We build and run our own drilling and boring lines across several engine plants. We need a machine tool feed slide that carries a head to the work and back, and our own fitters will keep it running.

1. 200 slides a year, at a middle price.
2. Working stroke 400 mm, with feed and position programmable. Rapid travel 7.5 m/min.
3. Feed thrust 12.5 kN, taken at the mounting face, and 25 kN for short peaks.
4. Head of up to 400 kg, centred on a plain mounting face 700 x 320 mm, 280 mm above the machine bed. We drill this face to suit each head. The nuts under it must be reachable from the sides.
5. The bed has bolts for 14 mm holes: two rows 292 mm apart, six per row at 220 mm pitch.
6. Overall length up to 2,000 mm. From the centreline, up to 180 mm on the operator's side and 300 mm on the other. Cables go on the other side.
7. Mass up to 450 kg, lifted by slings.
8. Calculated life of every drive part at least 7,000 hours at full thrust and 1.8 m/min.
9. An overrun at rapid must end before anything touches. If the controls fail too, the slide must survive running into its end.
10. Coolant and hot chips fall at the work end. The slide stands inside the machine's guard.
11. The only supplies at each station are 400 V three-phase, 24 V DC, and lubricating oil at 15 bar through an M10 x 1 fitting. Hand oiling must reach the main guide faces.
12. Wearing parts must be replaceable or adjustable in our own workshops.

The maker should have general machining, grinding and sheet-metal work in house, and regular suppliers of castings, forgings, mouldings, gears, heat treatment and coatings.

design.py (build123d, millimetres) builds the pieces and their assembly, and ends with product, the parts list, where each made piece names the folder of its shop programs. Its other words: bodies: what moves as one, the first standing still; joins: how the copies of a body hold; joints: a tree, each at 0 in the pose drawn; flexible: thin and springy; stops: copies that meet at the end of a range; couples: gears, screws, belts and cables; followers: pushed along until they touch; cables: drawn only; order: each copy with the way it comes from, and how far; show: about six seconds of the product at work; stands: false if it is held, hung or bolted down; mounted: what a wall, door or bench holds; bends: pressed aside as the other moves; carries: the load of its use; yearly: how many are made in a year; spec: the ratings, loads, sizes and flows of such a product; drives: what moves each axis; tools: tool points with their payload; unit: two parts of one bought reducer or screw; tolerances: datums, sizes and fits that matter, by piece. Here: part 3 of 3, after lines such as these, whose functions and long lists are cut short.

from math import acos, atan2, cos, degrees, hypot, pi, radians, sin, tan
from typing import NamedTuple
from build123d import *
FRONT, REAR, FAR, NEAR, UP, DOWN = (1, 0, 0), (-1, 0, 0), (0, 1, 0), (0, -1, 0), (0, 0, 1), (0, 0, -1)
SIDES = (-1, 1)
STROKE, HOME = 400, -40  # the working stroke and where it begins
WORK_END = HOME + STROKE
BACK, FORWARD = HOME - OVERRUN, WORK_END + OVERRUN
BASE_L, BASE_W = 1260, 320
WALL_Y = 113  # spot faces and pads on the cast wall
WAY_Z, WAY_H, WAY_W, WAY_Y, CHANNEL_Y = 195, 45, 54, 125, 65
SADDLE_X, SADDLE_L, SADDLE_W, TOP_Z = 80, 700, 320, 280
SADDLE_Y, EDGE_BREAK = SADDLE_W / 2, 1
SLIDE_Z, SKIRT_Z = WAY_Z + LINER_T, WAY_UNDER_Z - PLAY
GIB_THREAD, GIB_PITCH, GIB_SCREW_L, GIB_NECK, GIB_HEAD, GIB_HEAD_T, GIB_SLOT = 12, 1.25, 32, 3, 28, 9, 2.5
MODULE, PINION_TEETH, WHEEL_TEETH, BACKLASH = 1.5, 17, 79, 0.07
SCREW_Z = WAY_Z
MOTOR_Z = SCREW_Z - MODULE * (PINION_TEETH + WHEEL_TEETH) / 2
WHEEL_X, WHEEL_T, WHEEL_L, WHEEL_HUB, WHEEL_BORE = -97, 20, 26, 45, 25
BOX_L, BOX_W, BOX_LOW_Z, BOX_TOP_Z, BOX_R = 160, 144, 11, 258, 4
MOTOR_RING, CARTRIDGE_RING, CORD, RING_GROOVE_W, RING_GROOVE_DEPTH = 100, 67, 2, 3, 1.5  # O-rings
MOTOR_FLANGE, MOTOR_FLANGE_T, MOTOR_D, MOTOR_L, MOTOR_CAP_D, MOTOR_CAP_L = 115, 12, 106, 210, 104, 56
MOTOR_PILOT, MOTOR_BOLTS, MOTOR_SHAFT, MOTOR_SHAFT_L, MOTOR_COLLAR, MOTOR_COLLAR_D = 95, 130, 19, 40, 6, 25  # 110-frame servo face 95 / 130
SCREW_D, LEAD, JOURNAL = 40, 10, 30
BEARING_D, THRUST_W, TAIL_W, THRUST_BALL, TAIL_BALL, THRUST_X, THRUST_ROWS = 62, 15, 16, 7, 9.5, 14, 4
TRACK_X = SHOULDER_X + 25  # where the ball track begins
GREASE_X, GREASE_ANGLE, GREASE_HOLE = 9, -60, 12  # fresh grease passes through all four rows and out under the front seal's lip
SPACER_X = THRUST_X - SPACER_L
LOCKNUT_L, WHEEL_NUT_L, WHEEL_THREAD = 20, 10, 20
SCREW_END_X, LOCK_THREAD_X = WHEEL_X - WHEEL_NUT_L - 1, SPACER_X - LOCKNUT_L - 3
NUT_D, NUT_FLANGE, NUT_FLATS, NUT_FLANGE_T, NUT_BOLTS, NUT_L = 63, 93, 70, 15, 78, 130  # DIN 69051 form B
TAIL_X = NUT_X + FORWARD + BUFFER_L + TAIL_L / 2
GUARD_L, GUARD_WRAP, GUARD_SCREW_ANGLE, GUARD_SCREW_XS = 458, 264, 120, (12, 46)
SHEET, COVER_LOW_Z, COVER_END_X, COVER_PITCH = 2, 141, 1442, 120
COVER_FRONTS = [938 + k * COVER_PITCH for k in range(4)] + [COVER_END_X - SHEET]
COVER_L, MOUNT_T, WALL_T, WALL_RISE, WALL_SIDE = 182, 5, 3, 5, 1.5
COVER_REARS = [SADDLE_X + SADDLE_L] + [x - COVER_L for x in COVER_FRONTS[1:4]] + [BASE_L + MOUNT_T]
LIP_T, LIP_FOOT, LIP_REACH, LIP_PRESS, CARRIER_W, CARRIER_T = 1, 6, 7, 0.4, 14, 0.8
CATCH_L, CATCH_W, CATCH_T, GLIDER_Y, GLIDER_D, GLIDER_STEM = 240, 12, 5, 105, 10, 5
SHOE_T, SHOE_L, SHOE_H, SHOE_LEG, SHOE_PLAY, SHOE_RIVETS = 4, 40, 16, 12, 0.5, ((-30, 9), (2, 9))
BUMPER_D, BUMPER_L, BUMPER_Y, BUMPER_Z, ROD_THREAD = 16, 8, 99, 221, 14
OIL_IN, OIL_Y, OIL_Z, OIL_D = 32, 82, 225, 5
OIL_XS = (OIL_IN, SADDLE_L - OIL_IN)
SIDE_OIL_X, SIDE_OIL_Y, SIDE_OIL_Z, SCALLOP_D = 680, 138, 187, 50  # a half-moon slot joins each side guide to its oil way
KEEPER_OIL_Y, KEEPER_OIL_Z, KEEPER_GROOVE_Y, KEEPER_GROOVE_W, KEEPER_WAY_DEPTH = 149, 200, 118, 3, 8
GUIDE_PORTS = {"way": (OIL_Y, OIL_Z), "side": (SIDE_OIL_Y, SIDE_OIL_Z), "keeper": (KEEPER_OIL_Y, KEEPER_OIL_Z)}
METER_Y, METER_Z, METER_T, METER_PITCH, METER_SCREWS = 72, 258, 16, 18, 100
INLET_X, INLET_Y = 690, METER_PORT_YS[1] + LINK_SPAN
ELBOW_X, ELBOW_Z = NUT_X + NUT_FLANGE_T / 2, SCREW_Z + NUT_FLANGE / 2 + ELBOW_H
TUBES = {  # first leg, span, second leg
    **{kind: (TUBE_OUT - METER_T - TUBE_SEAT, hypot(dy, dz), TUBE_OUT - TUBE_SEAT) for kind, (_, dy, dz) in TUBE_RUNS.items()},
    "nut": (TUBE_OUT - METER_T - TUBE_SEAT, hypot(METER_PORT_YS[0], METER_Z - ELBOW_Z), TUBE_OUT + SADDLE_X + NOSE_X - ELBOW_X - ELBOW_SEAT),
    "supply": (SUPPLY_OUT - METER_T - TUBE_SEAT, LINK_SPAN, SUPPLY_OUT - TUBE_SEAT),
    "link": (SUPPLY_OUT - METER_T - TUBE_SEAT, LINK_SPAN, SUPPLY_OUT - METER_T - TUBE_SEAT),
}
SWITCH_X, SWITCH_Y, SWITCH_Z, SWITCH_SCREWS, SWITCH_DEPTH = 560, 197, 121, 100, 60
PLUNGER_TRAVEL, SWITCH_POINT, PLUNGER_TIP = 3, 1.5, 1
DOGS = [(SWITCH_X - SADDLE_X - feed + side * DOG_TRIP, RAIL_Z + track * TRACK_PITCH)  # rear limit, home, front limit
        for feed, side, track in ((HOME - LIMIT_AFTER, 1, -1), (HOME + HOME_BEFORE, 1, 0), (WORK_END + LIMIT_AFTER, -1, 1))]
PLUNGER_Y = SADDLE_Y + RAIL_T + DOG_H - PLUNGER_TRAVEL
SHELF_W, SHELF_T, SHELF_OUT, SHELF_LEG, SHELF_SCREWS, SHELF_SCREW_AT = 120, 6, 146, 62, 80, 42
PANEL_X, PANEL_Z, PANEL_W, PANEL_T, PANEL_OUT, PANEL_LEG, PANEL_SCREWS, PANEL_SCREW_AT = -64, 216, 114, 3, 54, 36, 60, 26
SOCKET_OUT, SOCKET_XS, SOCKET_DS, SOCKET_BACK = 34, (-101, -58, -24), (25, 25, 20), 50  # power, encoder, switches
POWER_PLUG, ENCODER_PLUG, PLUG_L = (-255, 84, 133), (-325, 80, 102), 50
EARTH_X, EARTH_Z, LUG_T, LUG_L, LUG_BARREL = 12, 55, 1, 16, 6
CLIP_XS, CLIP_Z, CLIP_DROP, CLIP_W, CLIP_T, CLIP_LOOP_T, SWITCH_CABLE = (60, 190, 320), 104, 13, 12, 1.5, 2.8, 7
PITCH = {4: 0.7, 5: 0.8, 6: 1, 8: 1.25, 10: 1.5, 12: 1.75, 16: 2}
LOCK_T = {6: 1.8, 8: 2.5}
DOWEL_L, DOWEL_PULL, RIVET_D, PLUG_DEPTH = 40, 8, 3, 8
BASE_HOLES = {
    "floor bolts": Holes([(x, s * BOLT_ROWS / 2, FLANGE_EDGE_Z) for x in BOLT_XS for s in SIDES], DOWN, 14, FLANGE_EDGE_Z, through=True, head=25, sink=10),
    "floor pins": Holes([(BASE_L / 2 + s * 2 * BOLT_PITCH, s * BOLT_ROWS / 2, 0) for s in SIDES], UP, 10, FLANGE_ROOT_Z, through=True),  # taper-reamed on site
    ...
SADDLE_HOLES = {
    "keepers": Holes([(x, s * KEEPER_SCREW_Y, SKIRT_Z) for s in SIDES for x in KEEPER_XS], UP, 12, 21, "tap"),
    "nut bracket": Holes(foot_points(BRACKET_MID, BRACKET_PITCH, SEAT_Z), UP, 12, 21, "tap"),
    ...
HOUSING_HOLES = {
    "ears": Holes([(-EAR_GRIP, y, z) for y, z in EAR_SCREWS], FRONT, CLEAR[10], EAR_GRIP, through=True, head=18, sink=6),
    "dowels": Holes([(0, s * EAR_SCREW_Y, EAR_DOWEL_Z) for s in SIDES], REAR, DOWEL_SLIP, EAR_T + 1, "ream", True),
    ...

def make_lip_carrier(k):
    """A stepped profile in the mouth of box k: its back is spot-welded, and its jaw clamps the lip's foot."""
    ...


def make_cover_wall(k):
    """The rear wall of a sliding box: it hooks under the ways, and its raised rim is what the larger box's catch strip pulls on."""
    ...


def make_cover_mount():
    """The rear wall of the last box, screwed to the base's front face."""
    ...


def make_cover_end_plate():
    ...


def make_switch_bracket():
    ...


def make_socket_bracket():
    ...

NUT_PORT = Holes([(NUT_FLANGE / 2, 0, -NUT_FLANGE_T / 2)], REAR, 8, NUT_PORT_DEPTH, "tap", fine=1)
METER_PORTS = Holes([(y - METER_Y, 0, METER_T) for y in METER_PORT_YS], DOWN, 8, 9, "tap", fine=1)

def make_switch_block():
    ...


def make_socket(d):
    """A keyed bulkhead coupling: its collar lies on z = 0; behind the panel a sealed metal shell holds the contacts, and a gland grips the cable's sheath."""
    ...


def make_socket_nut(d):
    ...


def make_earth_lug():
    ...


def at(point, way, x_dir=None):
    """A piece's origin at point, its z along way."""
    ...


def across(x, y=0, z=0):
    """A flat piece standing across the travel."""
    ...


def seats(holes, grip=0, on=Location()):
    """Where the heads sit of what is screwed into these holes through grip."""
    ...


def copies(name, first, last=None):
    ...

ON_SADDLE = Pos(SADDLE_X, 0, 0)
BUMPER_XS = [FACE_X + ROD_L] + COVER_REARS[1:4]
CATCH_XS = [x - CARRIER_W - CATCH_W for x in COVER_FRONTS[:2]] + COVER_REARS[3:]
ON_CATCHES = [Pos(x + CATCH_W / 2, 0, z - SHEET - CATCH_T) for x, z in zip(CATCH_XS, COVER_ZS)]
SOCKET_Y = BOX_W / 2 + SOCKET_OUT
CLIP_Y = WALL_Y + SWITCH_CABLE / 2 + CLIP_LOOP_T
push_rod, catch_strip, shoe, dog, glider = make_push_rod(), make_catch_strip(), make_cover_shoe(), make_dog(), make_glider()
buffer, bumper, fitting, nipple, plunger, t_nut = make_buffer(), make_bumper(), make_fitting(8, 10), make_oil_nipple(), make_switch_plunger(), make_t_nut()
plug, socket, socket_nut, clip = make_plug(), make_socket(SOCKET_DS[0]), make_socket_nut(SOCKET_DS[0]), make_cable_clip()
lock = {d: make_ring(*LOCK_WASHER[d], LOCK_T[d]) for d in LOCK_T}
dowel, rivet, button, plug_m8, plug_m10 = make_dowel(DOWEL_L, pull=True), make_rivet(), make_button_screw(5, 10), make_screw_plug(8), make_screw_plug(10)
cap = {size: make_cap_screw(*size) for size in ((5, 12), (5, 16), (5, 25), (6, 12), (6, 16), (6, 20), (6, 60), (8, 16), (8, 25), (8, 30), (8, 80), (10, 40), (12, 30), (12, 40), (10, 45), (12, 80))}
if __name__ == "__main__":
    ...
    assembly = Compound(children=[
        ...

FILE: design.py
        across(COVER_FRONTS[1] - CARRIER_W) * make_lip_carrier(1),  # Lip carrier B-1
        across(COVER_FRONTS[2] - CARRIER_W) * make_lip_carrier(2),  # Lip carrier C-1
        across(COVER_FRONTS[3] - CARRIER_W) * make_lip_carrier(3),  # Lip carrier D-1
        across(COVER_REARS[1] - WALL_T) * make_cover_wall(1),  # Cover wall B-1
        across(COVER_REARS[2] - WALL_T) * make_cover_wall(2),  # Cover wall C-1
        across(COVER_REARS[3] - WALL_T) * make_cover_wall(3),  # Cover wall D-1
        across(BASE_L) * make_cover_mount(),  # Cover mount-1
        across(COVER_FRONTS[4]) * make_cover_end_plate(),  # Cover end plate-1
        *[p * catch_strip for p in ON_CATCHES],  # Catch strip
        *[p * Pos(0, s * GLIDER_Y, 0) * glider for p in ON_CATCHES for s in SIDES],  # Cover glider
        *[at((x + SHOE_T * (s < 0), s * WAY_Y, WAY_Z), (s, 0, 0), (0, s, 0)) * shoe for x in COVER_REARS[1:4] for s in SIDES],  # Cover shoe
        *[across(x + SHOE_T, s * (WAY_Y + u), WAY_Z + v) * rivet for x in COVER_REARS[1:4] for s in SIDES for u, v in SHOE_RIVETS],  # Shoe rivet
        *[across(x, s * BUMPER_Y, BUMPER_Z) * bumper for x in BUMPER_XS for s in SIDES],  # Cover bumper
        *[p * button for side in ("near", "far") for p in seats(SADDLE_HOLES[f"{side} cover"], SHEET, ON_SADDLE)],  # Cover screw
        *[p * cap[8, 16] for p in seats(BASE_HOLES["cover"], MOUNT_T)],  # Mount screw

        at((SWITCH_X, WALL_Y, SWITCH_Z), DOWN, REAR) * make_switch_bracket(),  # Switch bracket-1
        *[p * cap[8, 16] for p in seats(BASE_HOLES["switch bracket"], SHELF_T)],  # Switch bracket screw
        Pos(SWITCH_X, SWITCH_Y, SWITCH_Z) * make_switch_block(),  # Switch block-1
        *[at((SWITCH_X, PLUNGER_Y, z), FAR) * plunger for _, z in DOGS],  # Switch plunger
        *[Pos(SWITCH_X + e * SWITCH_SCREWS / 2, SWITCH_Y + SWITCH_DEPTH / 2, SWITCH_Z + 10) * cap[6, 16] for e in SIDES],  # Switch screw
        Pos(PANEL_X, BOX_W / 2, PANEL_Z) * make_socket_bracket(),  # Socket bracket-1
        *[p * cap[6, 12] for p in seats(HOUSING_HOLES["socket bracket"], PANEL_T)],  # Socket bracket screw
        Pos(SOCKET_XS[0], SOCKET_Y, PANEL_Z + PANEL_T) * socket,  # Power socket-1
        Pos(SOCKET_XS[1], SOCKET_Y, PANEL_Z + PANEL_T) * socket,  # Encoder socket-1
        Pos(SOCKET_XS[2], SOCKET_Y, PANEL_Z + PANEL_T) * make_socket(SOCKET_DS[2]),  # Switch socket-1
        *[at((x, SOCKET_Y, PANEL_Z), DOWN, FAR) * socket_nut for x in SOCKET_XS[:2]],  # Socket nut
        at((SOCKET_XS[2], SOCKET_Y, PANEL_Z), DOWN, FAR) * make_socket_nut(SOCKET_DS[2]),  # Small socket nut-1
        across(*POWER_PLUG) * plug,  # Power plug-1
        across(*ENCODER_PLUG) * plug,  # Encoder plug-1
        *[at(p, FAR, FRONT) * clip for p in BASE_HOLES["cable clips"].points],  # Cable clip
        *[p * button for p in seats(BASE_HOLES["cable clips"], CLIP_T)],  # Clip screw
        at((EARTH_X, WALL_Y, EARTH_Z), FAR, REAR) * make_earth_lug(),  # Earth lug-1
        seats(BASE_HOLES["earth"], LUG_T)[0] * lock[6],  # Earth washer-1
        seats(BASE_HOLES["earth"], LUG_T + LOCK_T[6])[0] * cap[6, 12],  # Earth screw-1
    ])


def made(name, material, finish, **more):
    return {name: {"folder": name.lower().replace(" ", "_"), "material": material, "finish": finish, **more}}


def thread(male, d, pitch, start, end, x=0, y=0):
    return {"male": male, "d": d, "pitch": pitch, "from": [x, y, start], "to": [x, y, end]}


def tapped(*sets):
    return [{"male": False, "d": h.d, "pitch": h.pitch, "from": p, "to": Vector(p) + Vector(h.way) * h.depth} for h in sets for p in h.points]


def put(names, way=None, travel=60):
    return {"put": [names] if isinstance(names, str) else names, **({"from": way, "travel": travel} if way else {})}


def off_screw(angle):
    return 0, -sin(radians(angle)), cos(radians(angle))


def through_lid(name, back):
    """Lowered through the gearbox's top, then pushed onto the screw's end."""
    return {"put": [name], "path": [[-back, 0, 0], [0, 0, 150]]}


def mouth_steps(k, letter):
    return [put(f"Lip carrier {letter}-1", FRONT), put(f"Catch strip-{k + 1}", DOWN, 140), put(copies("Cover glider", 2 * k + 1, 2 * k + 2), DOWN, 140), put(f"Cover lip {letter}-1", FRONT)]


def cover_box_steps(k, letter):
    return {"group": f"box {letter}", "steps": [
        put(f"Cover box {letter}-1"), put(f"Cover wall {letter}-1", REAR), *mouth_steps(k, letter), put(copies("Cover shoe", 2 * k - 1, 2 * k), DOWN, 80),
        put(copies("Shoe rivet", 4 * k - 3, 4 * k), REAR, 20), put(copies("Cover bumper", 2 * k + 1, 2 * k + 2), FRONT, 170)]}


PALE, DARK, GREY, CREAM, BLACKENED = "#ccd3f2 paint", "#1c2224 paint", "#6d6e76 steel", "#e8e3cf paint", "blackened steel"
IRON, C45, S235, DC01, GEAR_STEEL, NBR = "cast iron", "steel C45", "mild steel S235", "steel DC01", "alloy steel 42CrMo4", "rubber NBR"
STAINLESS, LINER = "stainless steel 430", "PTFE slideway liner"
SERVO = "AC servo motor, 110 frame, 400 V 1.9 kW, 6 N m at 3000 rpm, at least 12 N m peak, 4500 rpm at most, with 2500-line encoder, thermal protector, shaft seal and 24 V spring brake"
BALL_SCREW = "ball screw 40 x 10 with preloaded double nut, DIN 69051 form B, Ca 63 kN, ends machined"
THRUST_BEARING, TAIL_BEARING = "angular contact ball bearing 30TAC62, 60 degrees, 30 x 62 x 15, from a matched set of 3 + 1", "deep groove ball bearing 6206-2RS, 30 x 62 x 16"
SWITCH = "three-plunger limit switch, DIN 43697, 24 V 2 A, IP67"
SLIDING_BOXES = ((1, "B"), (2, "C"), (3, "D"))
PLUNGERS = ("rear limit", "home", "front limit")
PUSH_CHAIN = ("Push rod-1", "Cover bumper-1", "Cover wall B-1", "Cover bumper-3", "Cover wall C-1", "Cover bumper-5")
COVER_GAPS = [COVER_REARS[k + 1] - WALL_T - BUMPER_XS[k] - BUMPER_L for k in range(3)]
COVER_SLACKS = [x - rear for x, rear in zip(CATCH_XS, COVER_REARS[1:])]
TUBE_ENDS = {"Nut oil tube-1": (1,), "Link oil tube-1": (2, 6), "Supply oil tube-1": (7, 17),
             **{f"{kind.title()} oil tube-{side + 1}": (3 + 5 * side + k, 11 + 3 * side + k) for side in range(2) for k, kind in enumerate(GUIDE_PORTS)}}
WAY_FITTINGS = [f"Tube fitting-{TUBE_ENDS[name][1]}" for name in copies("Way oil tube", 1, 2)]
RAPID, WORKING_FEED, CUT = 125, 30, 40  # mm/s, mm/s, mm

product = {
    "name": "Servo feed slide 320 x 400",
    "yearly": 200,
    "pieces": {
        **made("Base", IRON, PALE), **made("Way", GEAR_STEEL, BLACKENED),
        **made("Buffer block", S235, BLACKENED), **made("Tail bracket", IRON, PALE),
        **made("Saddle", IRON, DARK, threads=tapped(*[SADDLE_HOLES[name] for name in ("rear gib screw", "front gib screw", "push rods")])),
        **made("Pocket cover", DC01, CREAM), **made("Long pocket cover", DC01, CREAM), **made("Oiling cover", DC01, CREAM),
        **made("Way liner", LINER, "#3f7f78 plastic"), **made("Keeper", IRON, DARK), **made("Gib", IRON, "cast iron"),
        **made("Gib screw", GEAR_STEEL, BLACKENED, threads=[thread(True, GIB_THREAD, GIB_PITCH, -GIB_NECK, -GIB_SCREW_L)]),
        **made("Wiper", NBR, "black rubber"), **made("Wiper strip", DC01, BLACKENED), **made("Flank wiper", NBR, "black rubber"), **made("Flank strip", DC01, BLACKENED),
        **made("Nut bracket", IRON, PALE), **{name: piece for kind in TUBES for name, piece in made(f"{kind.title()} oil tube", "copper", "copper").items()},
        **made("Push rod", C45, BLACKENED, threads=[thread(True, 8, PITCH[8], -2 * PITCH[8], -ROD_THREAD)]), **made("Dog rail", C45, BLACKENED), **made("Dog", C45, BLACKENED),
        **made("Cartridge", C45, BLACKENED), **made("Bearing cap", C45, BLACKENED), **made("Spacer", C45, "steel"), **made("Screw guard", DC01, PALE),
        **made("Gearbox housing", IRON, PALE), **made("Gearbox lid", S235, DARK), **made("Lid gasket", NBR, "black rubber"),
        **made("Wheel", GEAR_STEEL, "steel"), **made("Pinion", GEAR_STEEL, "steel"),
        **{name: piece for letter in "ABCDE" for name, piece in made(f"Cover box {letter}", STAINLESS, GREY).items()},
        **{f"Cover lip {letter}": {"bought": f"polyurethane wiper lip for telescopic covers, cut to box {letter}", "finish": "black rubber", "material": "TPU", "grams": 9, "flexible": True} for letter in "ABCD"},
        **{f"Lip carrier {letter}": {"bought": f"clip profile for cover wiper lips, mitred to box {letter}", "finish": GREY, "material": STAINLESS, "grams": 48} for letter in "ABCD"},
        "Cover glider": {"bought": "push-in glide button 10 x 2 with ribbed stem", "finish": "black plastic", "material": "PA6", "grams": 0.3},
        **{name: piece for letter in "BCD" for name, piece in made(f"Cover wall {letter}", STAINLESS, GREY).items()},
        **made("Cover mount", STAINLESS, GREY), **made("Cover end plate", STAINLESS, GREY), **made("Catch strip", STAINLESS, GREY), **made("Cover shoe", "brass C360", "brass"),
        **made("Nose seal", "foam", "black rubber"), **made("Switch bracket", S235, PALE), **made("Socket bracket", DC01, PALE),
        "Motor": {"bought": SERVO, "finish": "#131b18 paint", "grams": 7500, "threads": [thread(True, 23, 1, x + BOX_L, x + BOX_L + 12, z - MOTOR_Z, -y) for x, y, z in (POWER_PLUG, ENCODER_PLUG)]},
        "Motor shaft": {"bought": SERVO, "finish": "steel", "grams": 300, "threads": [thread(False, 6, PITCH[6], MOTOR_SHAFT_L, MOTOR_SHAFT_L - 16)]},

        "Ball screw": {"bought": BALL_SCREW, "finish": "steel", "grams": 10400, "threads": [thread(True, WHEEL_THREAD, 1, SCREW_END_X, WHEEL_X + 2), thread(True, JOURNAL, 1.5, LOCK_THREAD_X, SPACER_X + 3),
                                                                                         thread(True, SCREW_D, LEAD, TRACK_X, TAIL_X - TAIL_W / 2)]},
        "Ball nut": {"bought": BALL_SCREW, "finish": "steel", "grams": 2300, "threads": [thread(False, SCREW_D, LEAD, -NUT_FLANGE_T, NUT_L), *tapped(NUT_PORT)]},
        "Thrust bearing inner": {"bought": THRUST_BEARING, "finish": "steel", "grams": 90},
        "Thrust bearing outer": {"bought": THRUST_BEARING, "finish": "steel", "grams": 135},
        "Tail bearing inner": {"bought": TAIL_BEARING, "finish": "steel", "grams": 70},
        "Tail bearing outer": {"bought": TAIL_BEARING, "finish": "steel", "grams": 130},
        "Circlip": {"bought": "circlip DIN 471 30 x 1.5", "finish": BLACKENED, "material": "spring steel", "grams": 3, "flexible": True},
        "Lip seal": {"bought": "radial shaft seal DIN 3760 40 x 52 x 7", "finish": "black rubber", "material": NBR, "grams": 9},
        **{f"{name} O-ring": {"bought": f"ORING {bore}x{CORD}", "material": NBR} for name, bore in (("Motor", MOTOR_RING), ("Cartridge", CARTRIDGE_RING))},
        "Bearing locknut": {"bought": "precision locknut M30 x 1.5", "finish": BLACKENED, "grams": 160, "threads": [thread(False, JOURNAL, 1.5, 0, LOCKNUT_L)]},
        "Wheel locknut": {"bought": "self-locking slotted nut M20 x 1", "finish": "zinc steel", "grams": 35, "threads": [thread(False, WHEEL_THREAD, 1, 0, WHEEL_NUT_L)]},
        "Wheel key": {"bought": "parallel key DIN 6885 A 8 x 7 x 20", "finish": "steel", "grams": 8},
        "Motor key": {"bought": "parallel key DIN 6885 A 6 x 6 x 22", "finish": "steel", "grams": 6},
        "End buffer": {"bought": "polyurethane buffer 40 x 40, 92 Shore A, with M8 stud", "finish": "#c8922a plastic", "material": "TPU", "grams": 80, "threads": [thread(True, 8, PITCH[8], 0, -14)]},
        "Cover bumper": {"bought": "rubber bumper 16 x 8", "finish": "black rubber", "material": NBR, "grams": 2},
        "Bar plug": {"bought": "push-in rubber plug for 32 mm hole", "finish": "black rubber", "material": NBR, "grams": 8},
        "Metering block": {"bought": "oil distributor with metering units, 5 ports M8 x 1", "finish": "brass", "grams": 210, "threads": tapped(METER_PORTS)},
        "Nut elbow": {"bought": "compression elbow M8 x 1 for 4 mm tube", "finish": "brass", "grams": 15, "threads": [thread(True, 8, 1, 0, -7)]},
        "Vent": {"bought": "sintered breather plug M10 x 1", "finish": "brass", "grams": 9, "threads": [thread(True, 10, 1, 0, -7)]},
        "Tube fitting": {"bought": "compression fitting M8 x 1 for 4 mm tube", "finish": "brass", "grams": 9, "threads": [thread(True, 8, 1, 0, -7)]},
        "Oil inlet": {"bought": "compression fitting M10 x 1 for 4 mm hose", "finish": "brass", "grams": 12, "threads": [thread(True, 10, 1, 0, -7)]},
        **{f"{name} nipple": {"bought": "lubricating nipple DIN 71412 A M6", "finish": "zinc steel", "grams": 3, "threads": [thread(True, 6, 1, 0, -5.5)]}
           for name in ("Oil", "Grease")},
        "Switch block": {"bought": SWITCH, "finish": "dark grey paint", "grams": 800},
        "Switch plunger": {"bought": SWITCH, "finish": "steel", "grams": 16},
        "T-nut": {"bought": "T-slot nut DIN 508 M5 x 6", "finish": BLACKENED, "grams": 4, "threads": [thread(False, 5, PITCH[5], 4, -4)]},
        "Power plug": {"bought": "keyed M23 power plug, 6 poles, 630 V 28 A", "finish": "zinc steel", "grams": 90, "threads": [thread(False, 23, 1, 2, 12)]},
        "Encoder plug": {"bought": "keyed M23 signal plug, 17 poles", "finish": "zinc steel", "grams": 80, "threads": [thread(False, 23, 1, 2, 12)]},
        "Power socket": {"bought": "keyed M23 bulkhead connector with sealed back shell and shield gland, IP67, 6 poles, 630 V 28 A", "finish": "zinc steel", "grams": 120, "threads": [thread(True, SOCKET_DS[0], 1.5, 0, -12)]},
        "Encoder socket": {"bought": "keyed M23 bulkhead connector with sealed back shell and shield gland, IP67, 17 poles", "finish": "zinc steel", "grams": 110, "threads": [thread(True, SOCKET_DS[1], 1.5, 0, -12)]},
        "Switch socket": {"bought": "keyed bulkhead connector with sealed back shell and gland, IP67, 6 poles, 24 V 4 A", "finish": "zinc steel", "grams": 65, "threads": [thread(True, SOCKET_DS[2], 1.5, 0, -12)]},
        "Socket nut": {"bought": "locknut M25 x 1.5", "finish": "zinc steel", "grams": 8, "threads": [thread(False, SOCKET_DS[0], 1.5, 0, 4)]},
        "Small socket nut": {"bought": "locknut M20 x 1.5", "finish": "zinc steel", "grams": 6, "threads": [thread(False, SOCKET_DS[2], 1.5, 0, 4)]},
        "Cable clip": {"bought": "lined P-clip DIN 3016 for 7 mm cable", "finish": "zinc steel", "grams": 4},
        "Dowel": {"bought": "dowel pin with drawing thread ISO 8735 8 m6 x 40", "finish": "steel", "grams": 14, "threads": [thread(False, 5, PITCH[5], DOWEL_L, DOWEL_L - DOWEL_PULL)]},
        "Keeper plug": {"bought": "ISO4026 M5x4"},
        "Flank screw": {"bought": "ISO7380 M4x16", "finish": BLACKENED}, "Pocket screw": {"bought": "ISO7380 M4x8", "finish": "zinc steel"},
        "Shoe rivet": {"bought": "RIVET 3x7"}, "Earth lug": {"bought": "ring terminal DIN 46234 6-6", "finish": "zinc steel", "material": "copper", "grams": 2},
        **{f"{name} washer": {"bought": f"wedge-locking washer pair M{d}, DIN 25201", "finish": "zinc steel", "grams": 1} for name, d in (("Pinion", 6), ("Earth", 6), ("Lock", 8))},
        "Oil plug": {"bought": "taper screw plug DIN 906 M10 x 1", "finish": BLACKENED, "grams": 4, "threads": [thread(True, 10, 1, 0, -PLUG_DEPTH)]},
        "Blanking plug": {"bought": "ISO4026 M8x8"},
        **{f"{name} screw": {"bought": "ISO7380 M5x10", "finish": "zinc steel"} for name in ("Guard", "Cover", "Clip")},
        **{f"{name} screw": {"bought": f"ISO4762 {size}", "finish": "zinc steel"} for name, size in (("Motor", "M8x25"), ("Wiper", "M5x16"))},
        **{f"{name} screw": {"bought": f"ISO4762 {size}", "finish": BLACKENED} for name, size in (
            ("Block", "M10x40"), ("Tail", "M10x40"), ("Gearbox", "M10x45"), ("Way", "M12x80"), ("Keeper", "M12x30"), ("Bracket", "M12x40"), ("Flange", "M8x30"), ("Metering", "M5x25"),
            ("Rail", "M6x16"), ("Dog", "M5x12"), ("Cartridge", "M8x80"), ("Lid", "M6x20"), ("Cap", "M6x20"), ("Pinion", "M6x60"), ("Mount", "M8x16"),
            ("Switch bracket", "M8x16"), ("Switch", "M6x16"), ("Socket bracket", "M6x12"), ("Earth", "M6x12"))},
    },
    "bodies": {
        "base": ["Base-1"],
        "saddle": ["Saddle-1", "Gib-1", "Nut bracket-1", "Ball nut-1", "Nut elbow-1", "Oil inlet-1", *TUBE_ENDS, "Dog rail-1",
                   "Nose seal-1", "Cover box A-1", "Cover lip A-1", "Lip carrier A-1", "Catch strip-1", *copies("Dowel", 5, 6),
                   *[copy for name, count in (("Way liner", 2), ("Keeper", 2), ("Keeper screw", 12), ("Keeper plug", 4), ("Gib screw", 2), ("Wiper", 2), ("Wiper strip", 2), ("Wiper screw", 4),
                                              ("Flank wiper", 2), ("Flank strip", 2), ("Flank screw", 4), ("Oil nipple", 3), ("Blanking plug", 5), ("Bracket screw", 4), ("Flange screw", 8),
                                              ("Metering block", 2), ("Metering screw", 4), ("Tube fitting", 17), ("Push rod", 2),
                                              ("Rail screw", 4), ("Dog", 3), ("T-nut", 3), ("Dog screw", 3), ("Cover bumper", 2), ("Cover glider", 2), ("Cover screw", 4),
                                              ("Long pocket cover", 2), ("Pocket cover", 7), ("Oiling cover", 1), ("Pocket screw", 20)) for copy in copies(name, 1, count)]],
        "screw": ["Ball screw-1", *copies("Thrust bearing inner", 1, THRUST_ROWS), "Tail bearing inner-1", "Circlip-1", "Spacer-1", "Bearing locknut-1", "Wheel-1", "Wheel key-1", "Wheel locknut-1"],
        "rotor": ["Motor shaft-1", "Motor key-1", "Pinion-1", "Pinion washer-1", "Pinion screw-1"],
        **{f"box {letter}": [f"Cover box {letter}-1", f"Cover wall {letter}-1", f"Cover lip {letter}-1", f"Lip carrier {letter}-1", f"Catch strip-{k + 1}", *copies("Cover shoe", 2 * k - 1, 2 * k),
                             *copies("Shoe rivet", 4 * k - 3, 4 * k), *copies("Cover bumper", 2 * k + 1, 2 * k + 2), *copies("Cover glider", 2 * k + 1, 2 * k + 2)] for k, letter in SLIDING_BOXES},
        **{f"{name} plunger": [f"Switch plunger-{k}"] for k, name in enumerate(PLUNGERS, 1)},
    },
    "joins": [
        # The liners are etched and bonded with epoxy, then scraped until the keepers have their play.
        *[[name, "Saddle-1", "glue"] for name in ("Nose seal-1", *copies("Way liner", 1, 2))],
        # Gearbox and tail bracket are clocked to the ways and screwed fast, then drilled and reamed with the base through their pilot holes; a second reamer eases their own holes.
        *[[name, "Base-1", "press"] for name in copies("Dowel", 1, 4)], *[[name, "Saddle-1", "press"] for name in copies("Dowel", 5, 6)],
        ["Lip seal-1", "Cartridge-1", "press"], ["Lip seal-2", "Bearing cap-1", "press"], ["Tail bearing inner-1", "Ball screw-1", "press"],
        *[[name, "Base-1", "press"] for name in copies("Bar plug", 1, 4)],
        *[[name, f"Catch strip-{k}", "press"] for k in range(1, 5) for name in copies("Cover glider", 2 * k - 1, 2 * k)],
        # Nothing is crimped by a tool: each fitting's nut drives a ferrule into the tube, and can be undone
        *[[name, f"Tube fitting-{k}", "crimp"] for name, ends in TUBE_ENDS.items() for k in ends], ["Nut oil tube-1", "Nut elbow-1", "crimp"],
        # TIG stitch welds.
        *[[f"Catch strip-{k}", f"Cover box {letter}-1", "weld"] for k, letter in enumerate("ABCD", 1)],
        *[[f"Cover wall {letter}-1", f"Cover box {letter}-1", "weld"] for letter in "BCD"],
        ["Cover mount-1", "Cover box E-1", "weld"], ["Cover end plate-1", "Cover box E-1", "weld"],
        # Spot welds; a worn lip is pulled out of its carrier and a new one pushed in.
        *[[f"Lip carrier {letter}-1", f"Cover box {letter}-1", "weld"] for letter in "ABCD"],
        *[[f"Lip carrier {letter}-1", f"Cover lip {letter}-1", "clamp"] for letter in "ABCD"],
        # Anaerobic thread sealant locks the plugs of the keepers' cross drillings.
        *[[name, f"Keeper-{k}", "glue"] for k in (1, 2) for name in copies("Keeper plug", 2 * k - 1, 2 * k)],
        # Oil-proof cyanoacrylate.
        *[[f"Cover bumper-{k}", f"Push rod-{k}", "glue"] for k in (1, 2)],
        *[[name, f"Cover wall {letter}-1", "glue"] for k, letter in SLIDING_BOXES for name in copies("Cover bumper", 2 * k + 1, 2 * k + 2)],
    ],
    "tolerances": {"together": [["Gearbox housing", "Base"], ["Tail bracket", "Base"]]},
    "joints": [
        {"name": "feed", "type": "slide", "on": "base", "moves": "saddle", "at": [SADDLE_X + SADDLE_L / 2, 0, WAY_Z], "axis": FRONT, "range": [BACK, FORWARD]},
        {"name": "screw", "type": "hinge", "on": "base", "moves": "screw", "at": [THRUST_X + THRUST_W, 0, SCREW_Z], "axis": FRONT},
        {"name": "rotor", "type": "hinge", "on": "base", "moves": "rotor", "at": [-BOX_L, 0, MOTOR_Z], "axis": FRONT},
        *[{"name": f"box {letter}", "type": "slide", "on": "base", "moves": f"box {letter}", "at": [COVER_REARS[k], 0, WAY_Z], "axis": FRONT, "range": [-sum(COVER_SLACKS[k:]), BASE_L - BUMPER_L - COVER_REARS[3] + sum(COVER_GAPS[k:])]}
          for k, letter in SLIDING_BOXES],
        *[{"name": name, "type": "slide", "on": "base", "moves": f"{name} plunger", "at": [SWITCH_X, SWITCH_Y, z], "axis": FAR, "range": [0, PLUNGER_TRAVEL + 2]} for name, (_, z) in zip(PLUNGERS, DOGS)],
    ],
    "stops": [{"joint": "feed", "at": BACK, "between": ["Nut bracket-1", "End buffer-1"]}, {"joint": "feed", "at": FORWARD, "between": ["Nut bracket-1", "End buffer-3"]},
              *[{"joint": f"box {letter}", "at": -sum(COVER_SLACKS[k:]), "between": [f"Catch strip-{k + 1}", ("Cover wall C-1", "Cover wall D-1", "Cover mount-1")[k - 1]]} for k, letter in SLIDING_BOXES]],
    "couples": [
        {"follows": "screw", "drive": "feed", "ratio": -360 / LEAD, "between": ["Ball screw-1", "Ball nut-1"], "unit": True},
        {"follows": "rotor", "drive": "screw", "ratio": -WHEEL_TEETH / PINION_TEETH, "between": ["Pinion-1", "Wheel-1"]},
    ],
    "followers": [{"joint": name, "between": [f"Switch plunger-{k}", f"Dog-{k}"], "toward": -1} for k, name in enumerate(PLUNGERS, 1)]
    # No spring or weight returns a box: the larger one pushes it with its bumpers and drags it back by lip and catch strip
    + [{"joint": f"box {letter}", "between": [f"Cover wall {letter}-1", *PUSH_CHAIN[:2 * k]], "toward": -1} for k, letter in SLIDING_BOXES],
    "bends": [[f"Cover lip {outer}-1", f"Cover box {inner}-1"] for outer, inner in zip("ABCD", "BCDE")],
    # 6 N m x 79 / 17 x 0.97 x 0.9 x 2 pi / 10 mm gives 15.3 kN. The cut takes 5.5 N m: 12.5 kN, and 1.5 for ways, wipers and nut.
    # Rapid is 3485 rpm; speeding up rotor, gears, screw and 530 kg (9500 kg at the saddle) at 1.5 m/s2 takes about the rated torque.
    # The drive limits the motor to 10.4 N m: 26.5 kN at the screw, 25 at the mounting face.
    "drives": [{"joint": "feed", "by": ["Motor-1", "Motor shaft-1"], "rated": 12500, "peak": 25000, "speed": RAPID, "brake": True}],
    "tools": [{"on": "Saddle-1", "at": [SADDLE_X + SADDLE_L / 2, 0, TOP_Z], "payload_kg": 400}],
    # Rails, all from the machine's cabinet:
    #   400 V three-phase from the servo drive behind a 16 A breaker, 4 A rated, 7 A peak: motor and its earth, by the power cable (4 x 1.5 + 2 x 0.75 mm2, shielded).
    #   Earth: the machine's own 6 mm2 protective conductor is crimped into the lug on the base's earth screw, which takes no other wire.
    #   24 V 1 A from the drive's brake relay: spring brake, by the pair in the power cable.
    #   5 V 0.2 A from the drive's feedback port: encoder and the winding's thermal protector, by the encoder cable (shielded pairs).
    #   24 V 0.1 A from the control supply, fused at 2 A: home contact to the controller's input, two normally closed limits to the stop circuit, by the switch cable (6 x 0.5 mm2).
    # The cabinet's stop button brakes the motor; its safety relay then takes the torque off and lets the brake fall in.
    "cables": [
        {"d": 11, "finish": "black rubber", "through": [["base", [POWER_PLUG[0] + PLUG_L, *POWER_PLUG[1:]], FRONT], ["base", [SOCKET_XS[0] - 38, SOCKET_Y - 11, POWER_PLUG[2] - 3], [1, 0.3, 0]],
                                                        ["base", [SOCKET_XS[0] - 11, SOCKET_Y - 3, POWER_PLUG[2] + 8], [1, 0.3, 1]],
                                                        ["base", [SOCKET_XS[0], SOCKET_Y, PANEL_Z + PANEL_T - SOCKET_BACK], UP]]},
        {"d": 8, "finish": "black rubber", "through": [["base", [ENCODER_PLUG[0] + PLUG_L, *ENCODER_PLUG[1:]], FRONT], ["base", [SOCKET_XS[1] - 70, SOCKET_Y, ENCODER_PLUG[2]], FRONT],
                                                       ["base", [SOCKET_XS[1], SOCKET_Y, PANEL_Z + PANEL_T - SOCKET_BACK], UP]]},
        {"d": SWITCH_CABLE, "finish": "black rubber", "through": [
            ["base", [SWITCH_X - SWITCH_SCREWS / 2 - 10, SWITCH_Y + SWITCH_DEPTH - 12, SWITCH_Z + 40], REAR], ["base", [SWITCH_X - 150, SWITCH_Y, CLIP_Z], [-1, -1, 0]],
            *[["base", [x, CLIP_Y, CLIP_Z], REAR] for x in (CLIP_XS[-1] + CLIP_W / 2, *reversed(CLIP_XS))], ["base", [10, CLIP_Y, CLIP_Z], REAR], ["base", [SOCKET_XS[2], SOCKET_Y, PANEL_Z + PANEL_T - SOCKET_BACK], UP]]},
    ],
    "order": [
        # The base stands on trestles until the keepers are on. The ways are cramped against their registers and screwed.
        put("Base-1"), put(copies("Way", 1, 2), UP), put(copies("Way screw", 1, 14), DOWN, 180),
        put([*copies("Bar plug", 1, 2), "Oil plug-1"], NEAR), put(copies("Bar plug", 3, 4), FAR),
        {"group": "rear stop", "steps": [put("Buffer block-1"), put(copies("End buffer", 1, 2), FRONT)]}, put("@rear stop", UP, 120), put(copies("Block screw", 1, 2), UP, 120),
        {"group": "saddle", "steps": [
            put("Saddle-1"), put(copies("Way liner", 1, 2), DOWN), put(copies("Dowel", 5, 6), DOWN, 120), put("Nut bracket-1", DOWN, 150), put(copies("Bracket screw", 1, 4), DOWN, 160),
            put(copies("Oil nipple", 1, 2), REAR), put(["Oil nipple-3", *copies("Blanking plug", 3, 4)], NEAR), put(["Oil inlet-1", "Blanking plug-5"], FAR),
            *[put(name, FRONT) for name in copies("Tube fitting", 11, 17) if name not in WAY_FITTINGS],
            put(["Long pocket cover-1", *copies("Pocket cover", 1, 3), "Oiling cover-1"], NEAR), put(copies("Pocket screw", 1, 10), NEAR),
            put(["Long pocket cover-2", *copies("Pocket cover", 4, 7)], FAR), put(copies("Pocket screw", 11, 20), FAR)]},
        # The saddle is lowered level on four eyes, two in each end, with the gib's room as side play. It is pushed along to bring each keeper screw over a floor bolt's hole.
        # The two fittings beside the front eyes go in once the eyes are out; the guides' tubes are tightened before the gib goes in.
        put("@saddle", UP, 200), put(copies("Blanking plug", 1, 2), REAR), put(WAY_FITTINGS, FRONT),
        put(copies("Metering block", 1, 2), FRONT), put(copies("Metering screw", 1, 4), FRONT), *[put(name, FRONT) for name in copies("Tube fitting", 1, 10)],
        *[put(copies(f"{kind.title()} oil tube", 1, 2), FRONT) for kind in GUIDE_PORTS],
        *[step for k, way, inward in ((1, NEAR, FAR), (2, FAR, NEAR)) for step in (
            {"group": f"keeper {k}", "steps": [put(f"Keeper-{k}"), put(copies("Keeper plug", 2 * k - 1, 2 * k), inward)]}, put(f"@keeper {k}", way, 100))],
        put(copies("Keeper screw", 1, 12), DOWN), put("Gib-1", REAR, 750), put("Gib screw-1", REAR), put("Gib screw-2", FRONT),
        put(copies("Wiper", 1, 2), REAR), put(copies("Wiper strip", 1, 2), REAR), put(copies("Wiper screw", 1, 4), REAR),
        put(copies("Flank wiper", 1, 2), REAR), put(copies("Flank strip", 1, 2), REAR), put(copies("Flank screw", 1, 4), REAR),
        put("Dog rail-1", FAR), put(copies("T-nut", 1, 3), FRONT, 480), put(copies("Rail screw", 1, 4), FAR), put(copies("Dog", 1, 3), FAR), put(copies("Dog screw", 1, 3), FAR),
        {"group": "gearbox", "steps": [
            put("Cartridge-1"), put("Lip seal-1", REAR), put("Cartridge O-ring-1", REAR), put("Gearbox housing-1", REAR), put(copies("Cartridge screw", 1, 6), FRONT, 100),
            *[put([f"Thrust bearing inner-{k + 1}", f"Thrust bearing outer-{k + 1}"], FRONT, 80) for k in range(THRUST_ROWS)],
            put("Bearing cap-1", FRONT), put(copies("Cap screw", 1, 6), FRONT), put("Lip seal-2", FRONT), put("Screw guard-1", FRONT, 110),
            *[put(copies("Guard screw", 2 + s, 3 + s), off_screw(s * GUARD_SCREW_ANGLE), 20) for s in SIDES], put("Grease nipple-1", off_screw(GREASE_ANGLE), 20),
            put(["Oil plug-2", "Vent-1", "Grease nipple-2"], FAR)]},
        put("@gearbox", REAR, 600), put(copies("Gearbox screw", 1, 6), REAR),
        # The nut's oil tube is tightened in its elbow on the bench; its free end enters the metering block as the screw goes home.
        {"group": "screw", "steps": [put(["Ball screw-1", "Ball nut-1"]), put("Nut elbow-1", UP), put("Nut oil tube-1", FRONT),
                                     put(["Tail bearing inner-1", "Tail bearing outer-1"], FRONT), put("Circlip-1", FRONT)]},
        put("@screw", FRONT, 1400), through_lid("Spacer-1", THRUST_X - SCREW_END_X + 1), through_lid("Bearing locknut-1", SPACER_X - SCREW_END_X + 1),
        {"group": "tail", "steps": [put("Tail bracket-1"), put(copies("End buffer", 3, 4), REAR)]}, put("@tail", FRONT, 280), put(copies("Tail screw", 1, 4), UP, 150),
        put(copies("Dowel", 1, 2), UP, 150), put(copies("Dowel", 3, 4), REAR),
        # With both bearings pinned, the nut finds its own place on the bracket's face; its screws are tightened from the open front.
        *[{"put": copies("Flange screw", 2 + s, 3 + s), "path": [[200, 0, 0], [0, 20 * s, 0], [0, 0, 150]]} for s in SIDES], put(copies("Flange screw", 5, 8), FRONT, 200),
        put(["Link oil tube-1", "Supply oil tube-1"], FRONT),
        put(copies("Push rod", 1, 2), FRONT), put(copies("Cover bumper", 1, 2), FRONT),
        put("Wheel key-1", UP, 80), through_lid("Wheel-1", WHEEL_X + WHEEL_L - SCREW_END_X + 1), through_lid("Wheel locknut-1", WHEEL_X - SCREW_END_X + 1),
        {"group": "motor", "steps": [put(["Motor-1", "Motor shaft-1"]), put("Motor key-1", UP), put("Pinion-1", FRONT, 80), put("Pinion washer-1", FRONT), put("Pinion screw-1", FRONT, 80)]},
        put("Motor O-ring-1", REAR), put("@motor", REAR, 110), put(copies("Lock washer", 1, 4), REAR), put(copies("Motor screw", 1, 4), REAR), put("Lid gasket-1", UP), put("Gearbox lid-1", UP), put(copies("Lid screw", 1, 4), UP),
        {"group": "cover", "steps": [
            put("Cover box E-1"), put("Cover mount-1", REAR), put("Cover end plate-1", FRONT),
            *[step for k, letter in reversed(SLIDING_BOXES) for step in (cover_box_steps(k, letter), put(f"@box {letter}", UP, 140))],
            {"group": "box A", "steps": [put("Cover box A-1"), *mouth_steps(0, "A")]}, put("@box A", UP, 140)]},
        put("Nose seal-1", UP), put("@cover", FRONT, 500), put(copies("Cover screw", 1, 2), NEAR), put(copies("Cover screw", 3, 4), FAR), put(copies("Mount screw", 1, 4), FRONT),
        put("Switch bracket-1", FAR), put(copies("Switch bracket screw", 1, 2), FAR), put(["Switch block-1", *copies("Switch plunger", 1, 3)], FAR), put(copies("Switch screw", 1, 2), UP, 100),
        put("Socket bracket-1", FAR), put(copies("Socket bracket screw", 1, 2), FAR), put(["Power socket-1", "Encoder socket-1", "Switch socket-1"], UP),
        put([*copies("Socket nut", 1, 2), "Small socket nut-1"], DOWN, 52), put(["Power plug-1", "Encoder plug-1"], FRONT, 15), put(copies("Cable clip", 1, 3), FAR), put(copies("Clip screw", 1, 3), FAR),
        put("Earth lug-1", FAR), put("Earth washer-1", FAR), put("Earth screw-1", FAR),
    ],
    "show": [{"move": {"feed": to}, "seconds": abs(to - start) / speed, "steady": True}
             for start, to, speed in ((0, WORK_END - CUT, RAPID), (WORK_END - CUT, WORK_END, WORKING_FEED), (WORK_END, HOME, RAPID), (HOME, 0, RAPID))],
    "carries": [{"on": ["Saddle-1"], "newtons": 4000}],
    "stands": False, "mounted": ["Base-1"],  # bolted to a machine bed, inside that machine's guard
    "spec": {"size": [MOTOR_L + BOX_L + COVER_END_X, None, TOP_Z], "grams": 383000,  # by the volumes of the pieces, to be weighed
             "flows": [{"of": "oil", "bar": 15, "in": [SADDLE_X + INLET_X, SADDLE_Y + 8, METER_Z], "out": out, "bore": 2}
                       for out in (*[[SADDLE_X + x, s * y, z] for s in SIDES for x, y, z in (
                           (OIL_XS[1], OIL_Y, SLIDE_Z + 3), (SIDE_OIL_X, WAY_Y + 3, SIDE_OIL_Z), (OIL_XS[1], KEEPER_GROOVE_Y, SKIRT_Z - 3))], [ELBOW_X, 0, SCREW_Z + NUT_D / 2 - 4])],
             "loads": [{"on": "Saddle-1", "newtons": 12500, "way": REAR, "at": [SADDLE_X + SADDLE_L / 2, 0, TOP_Z]}]},
}
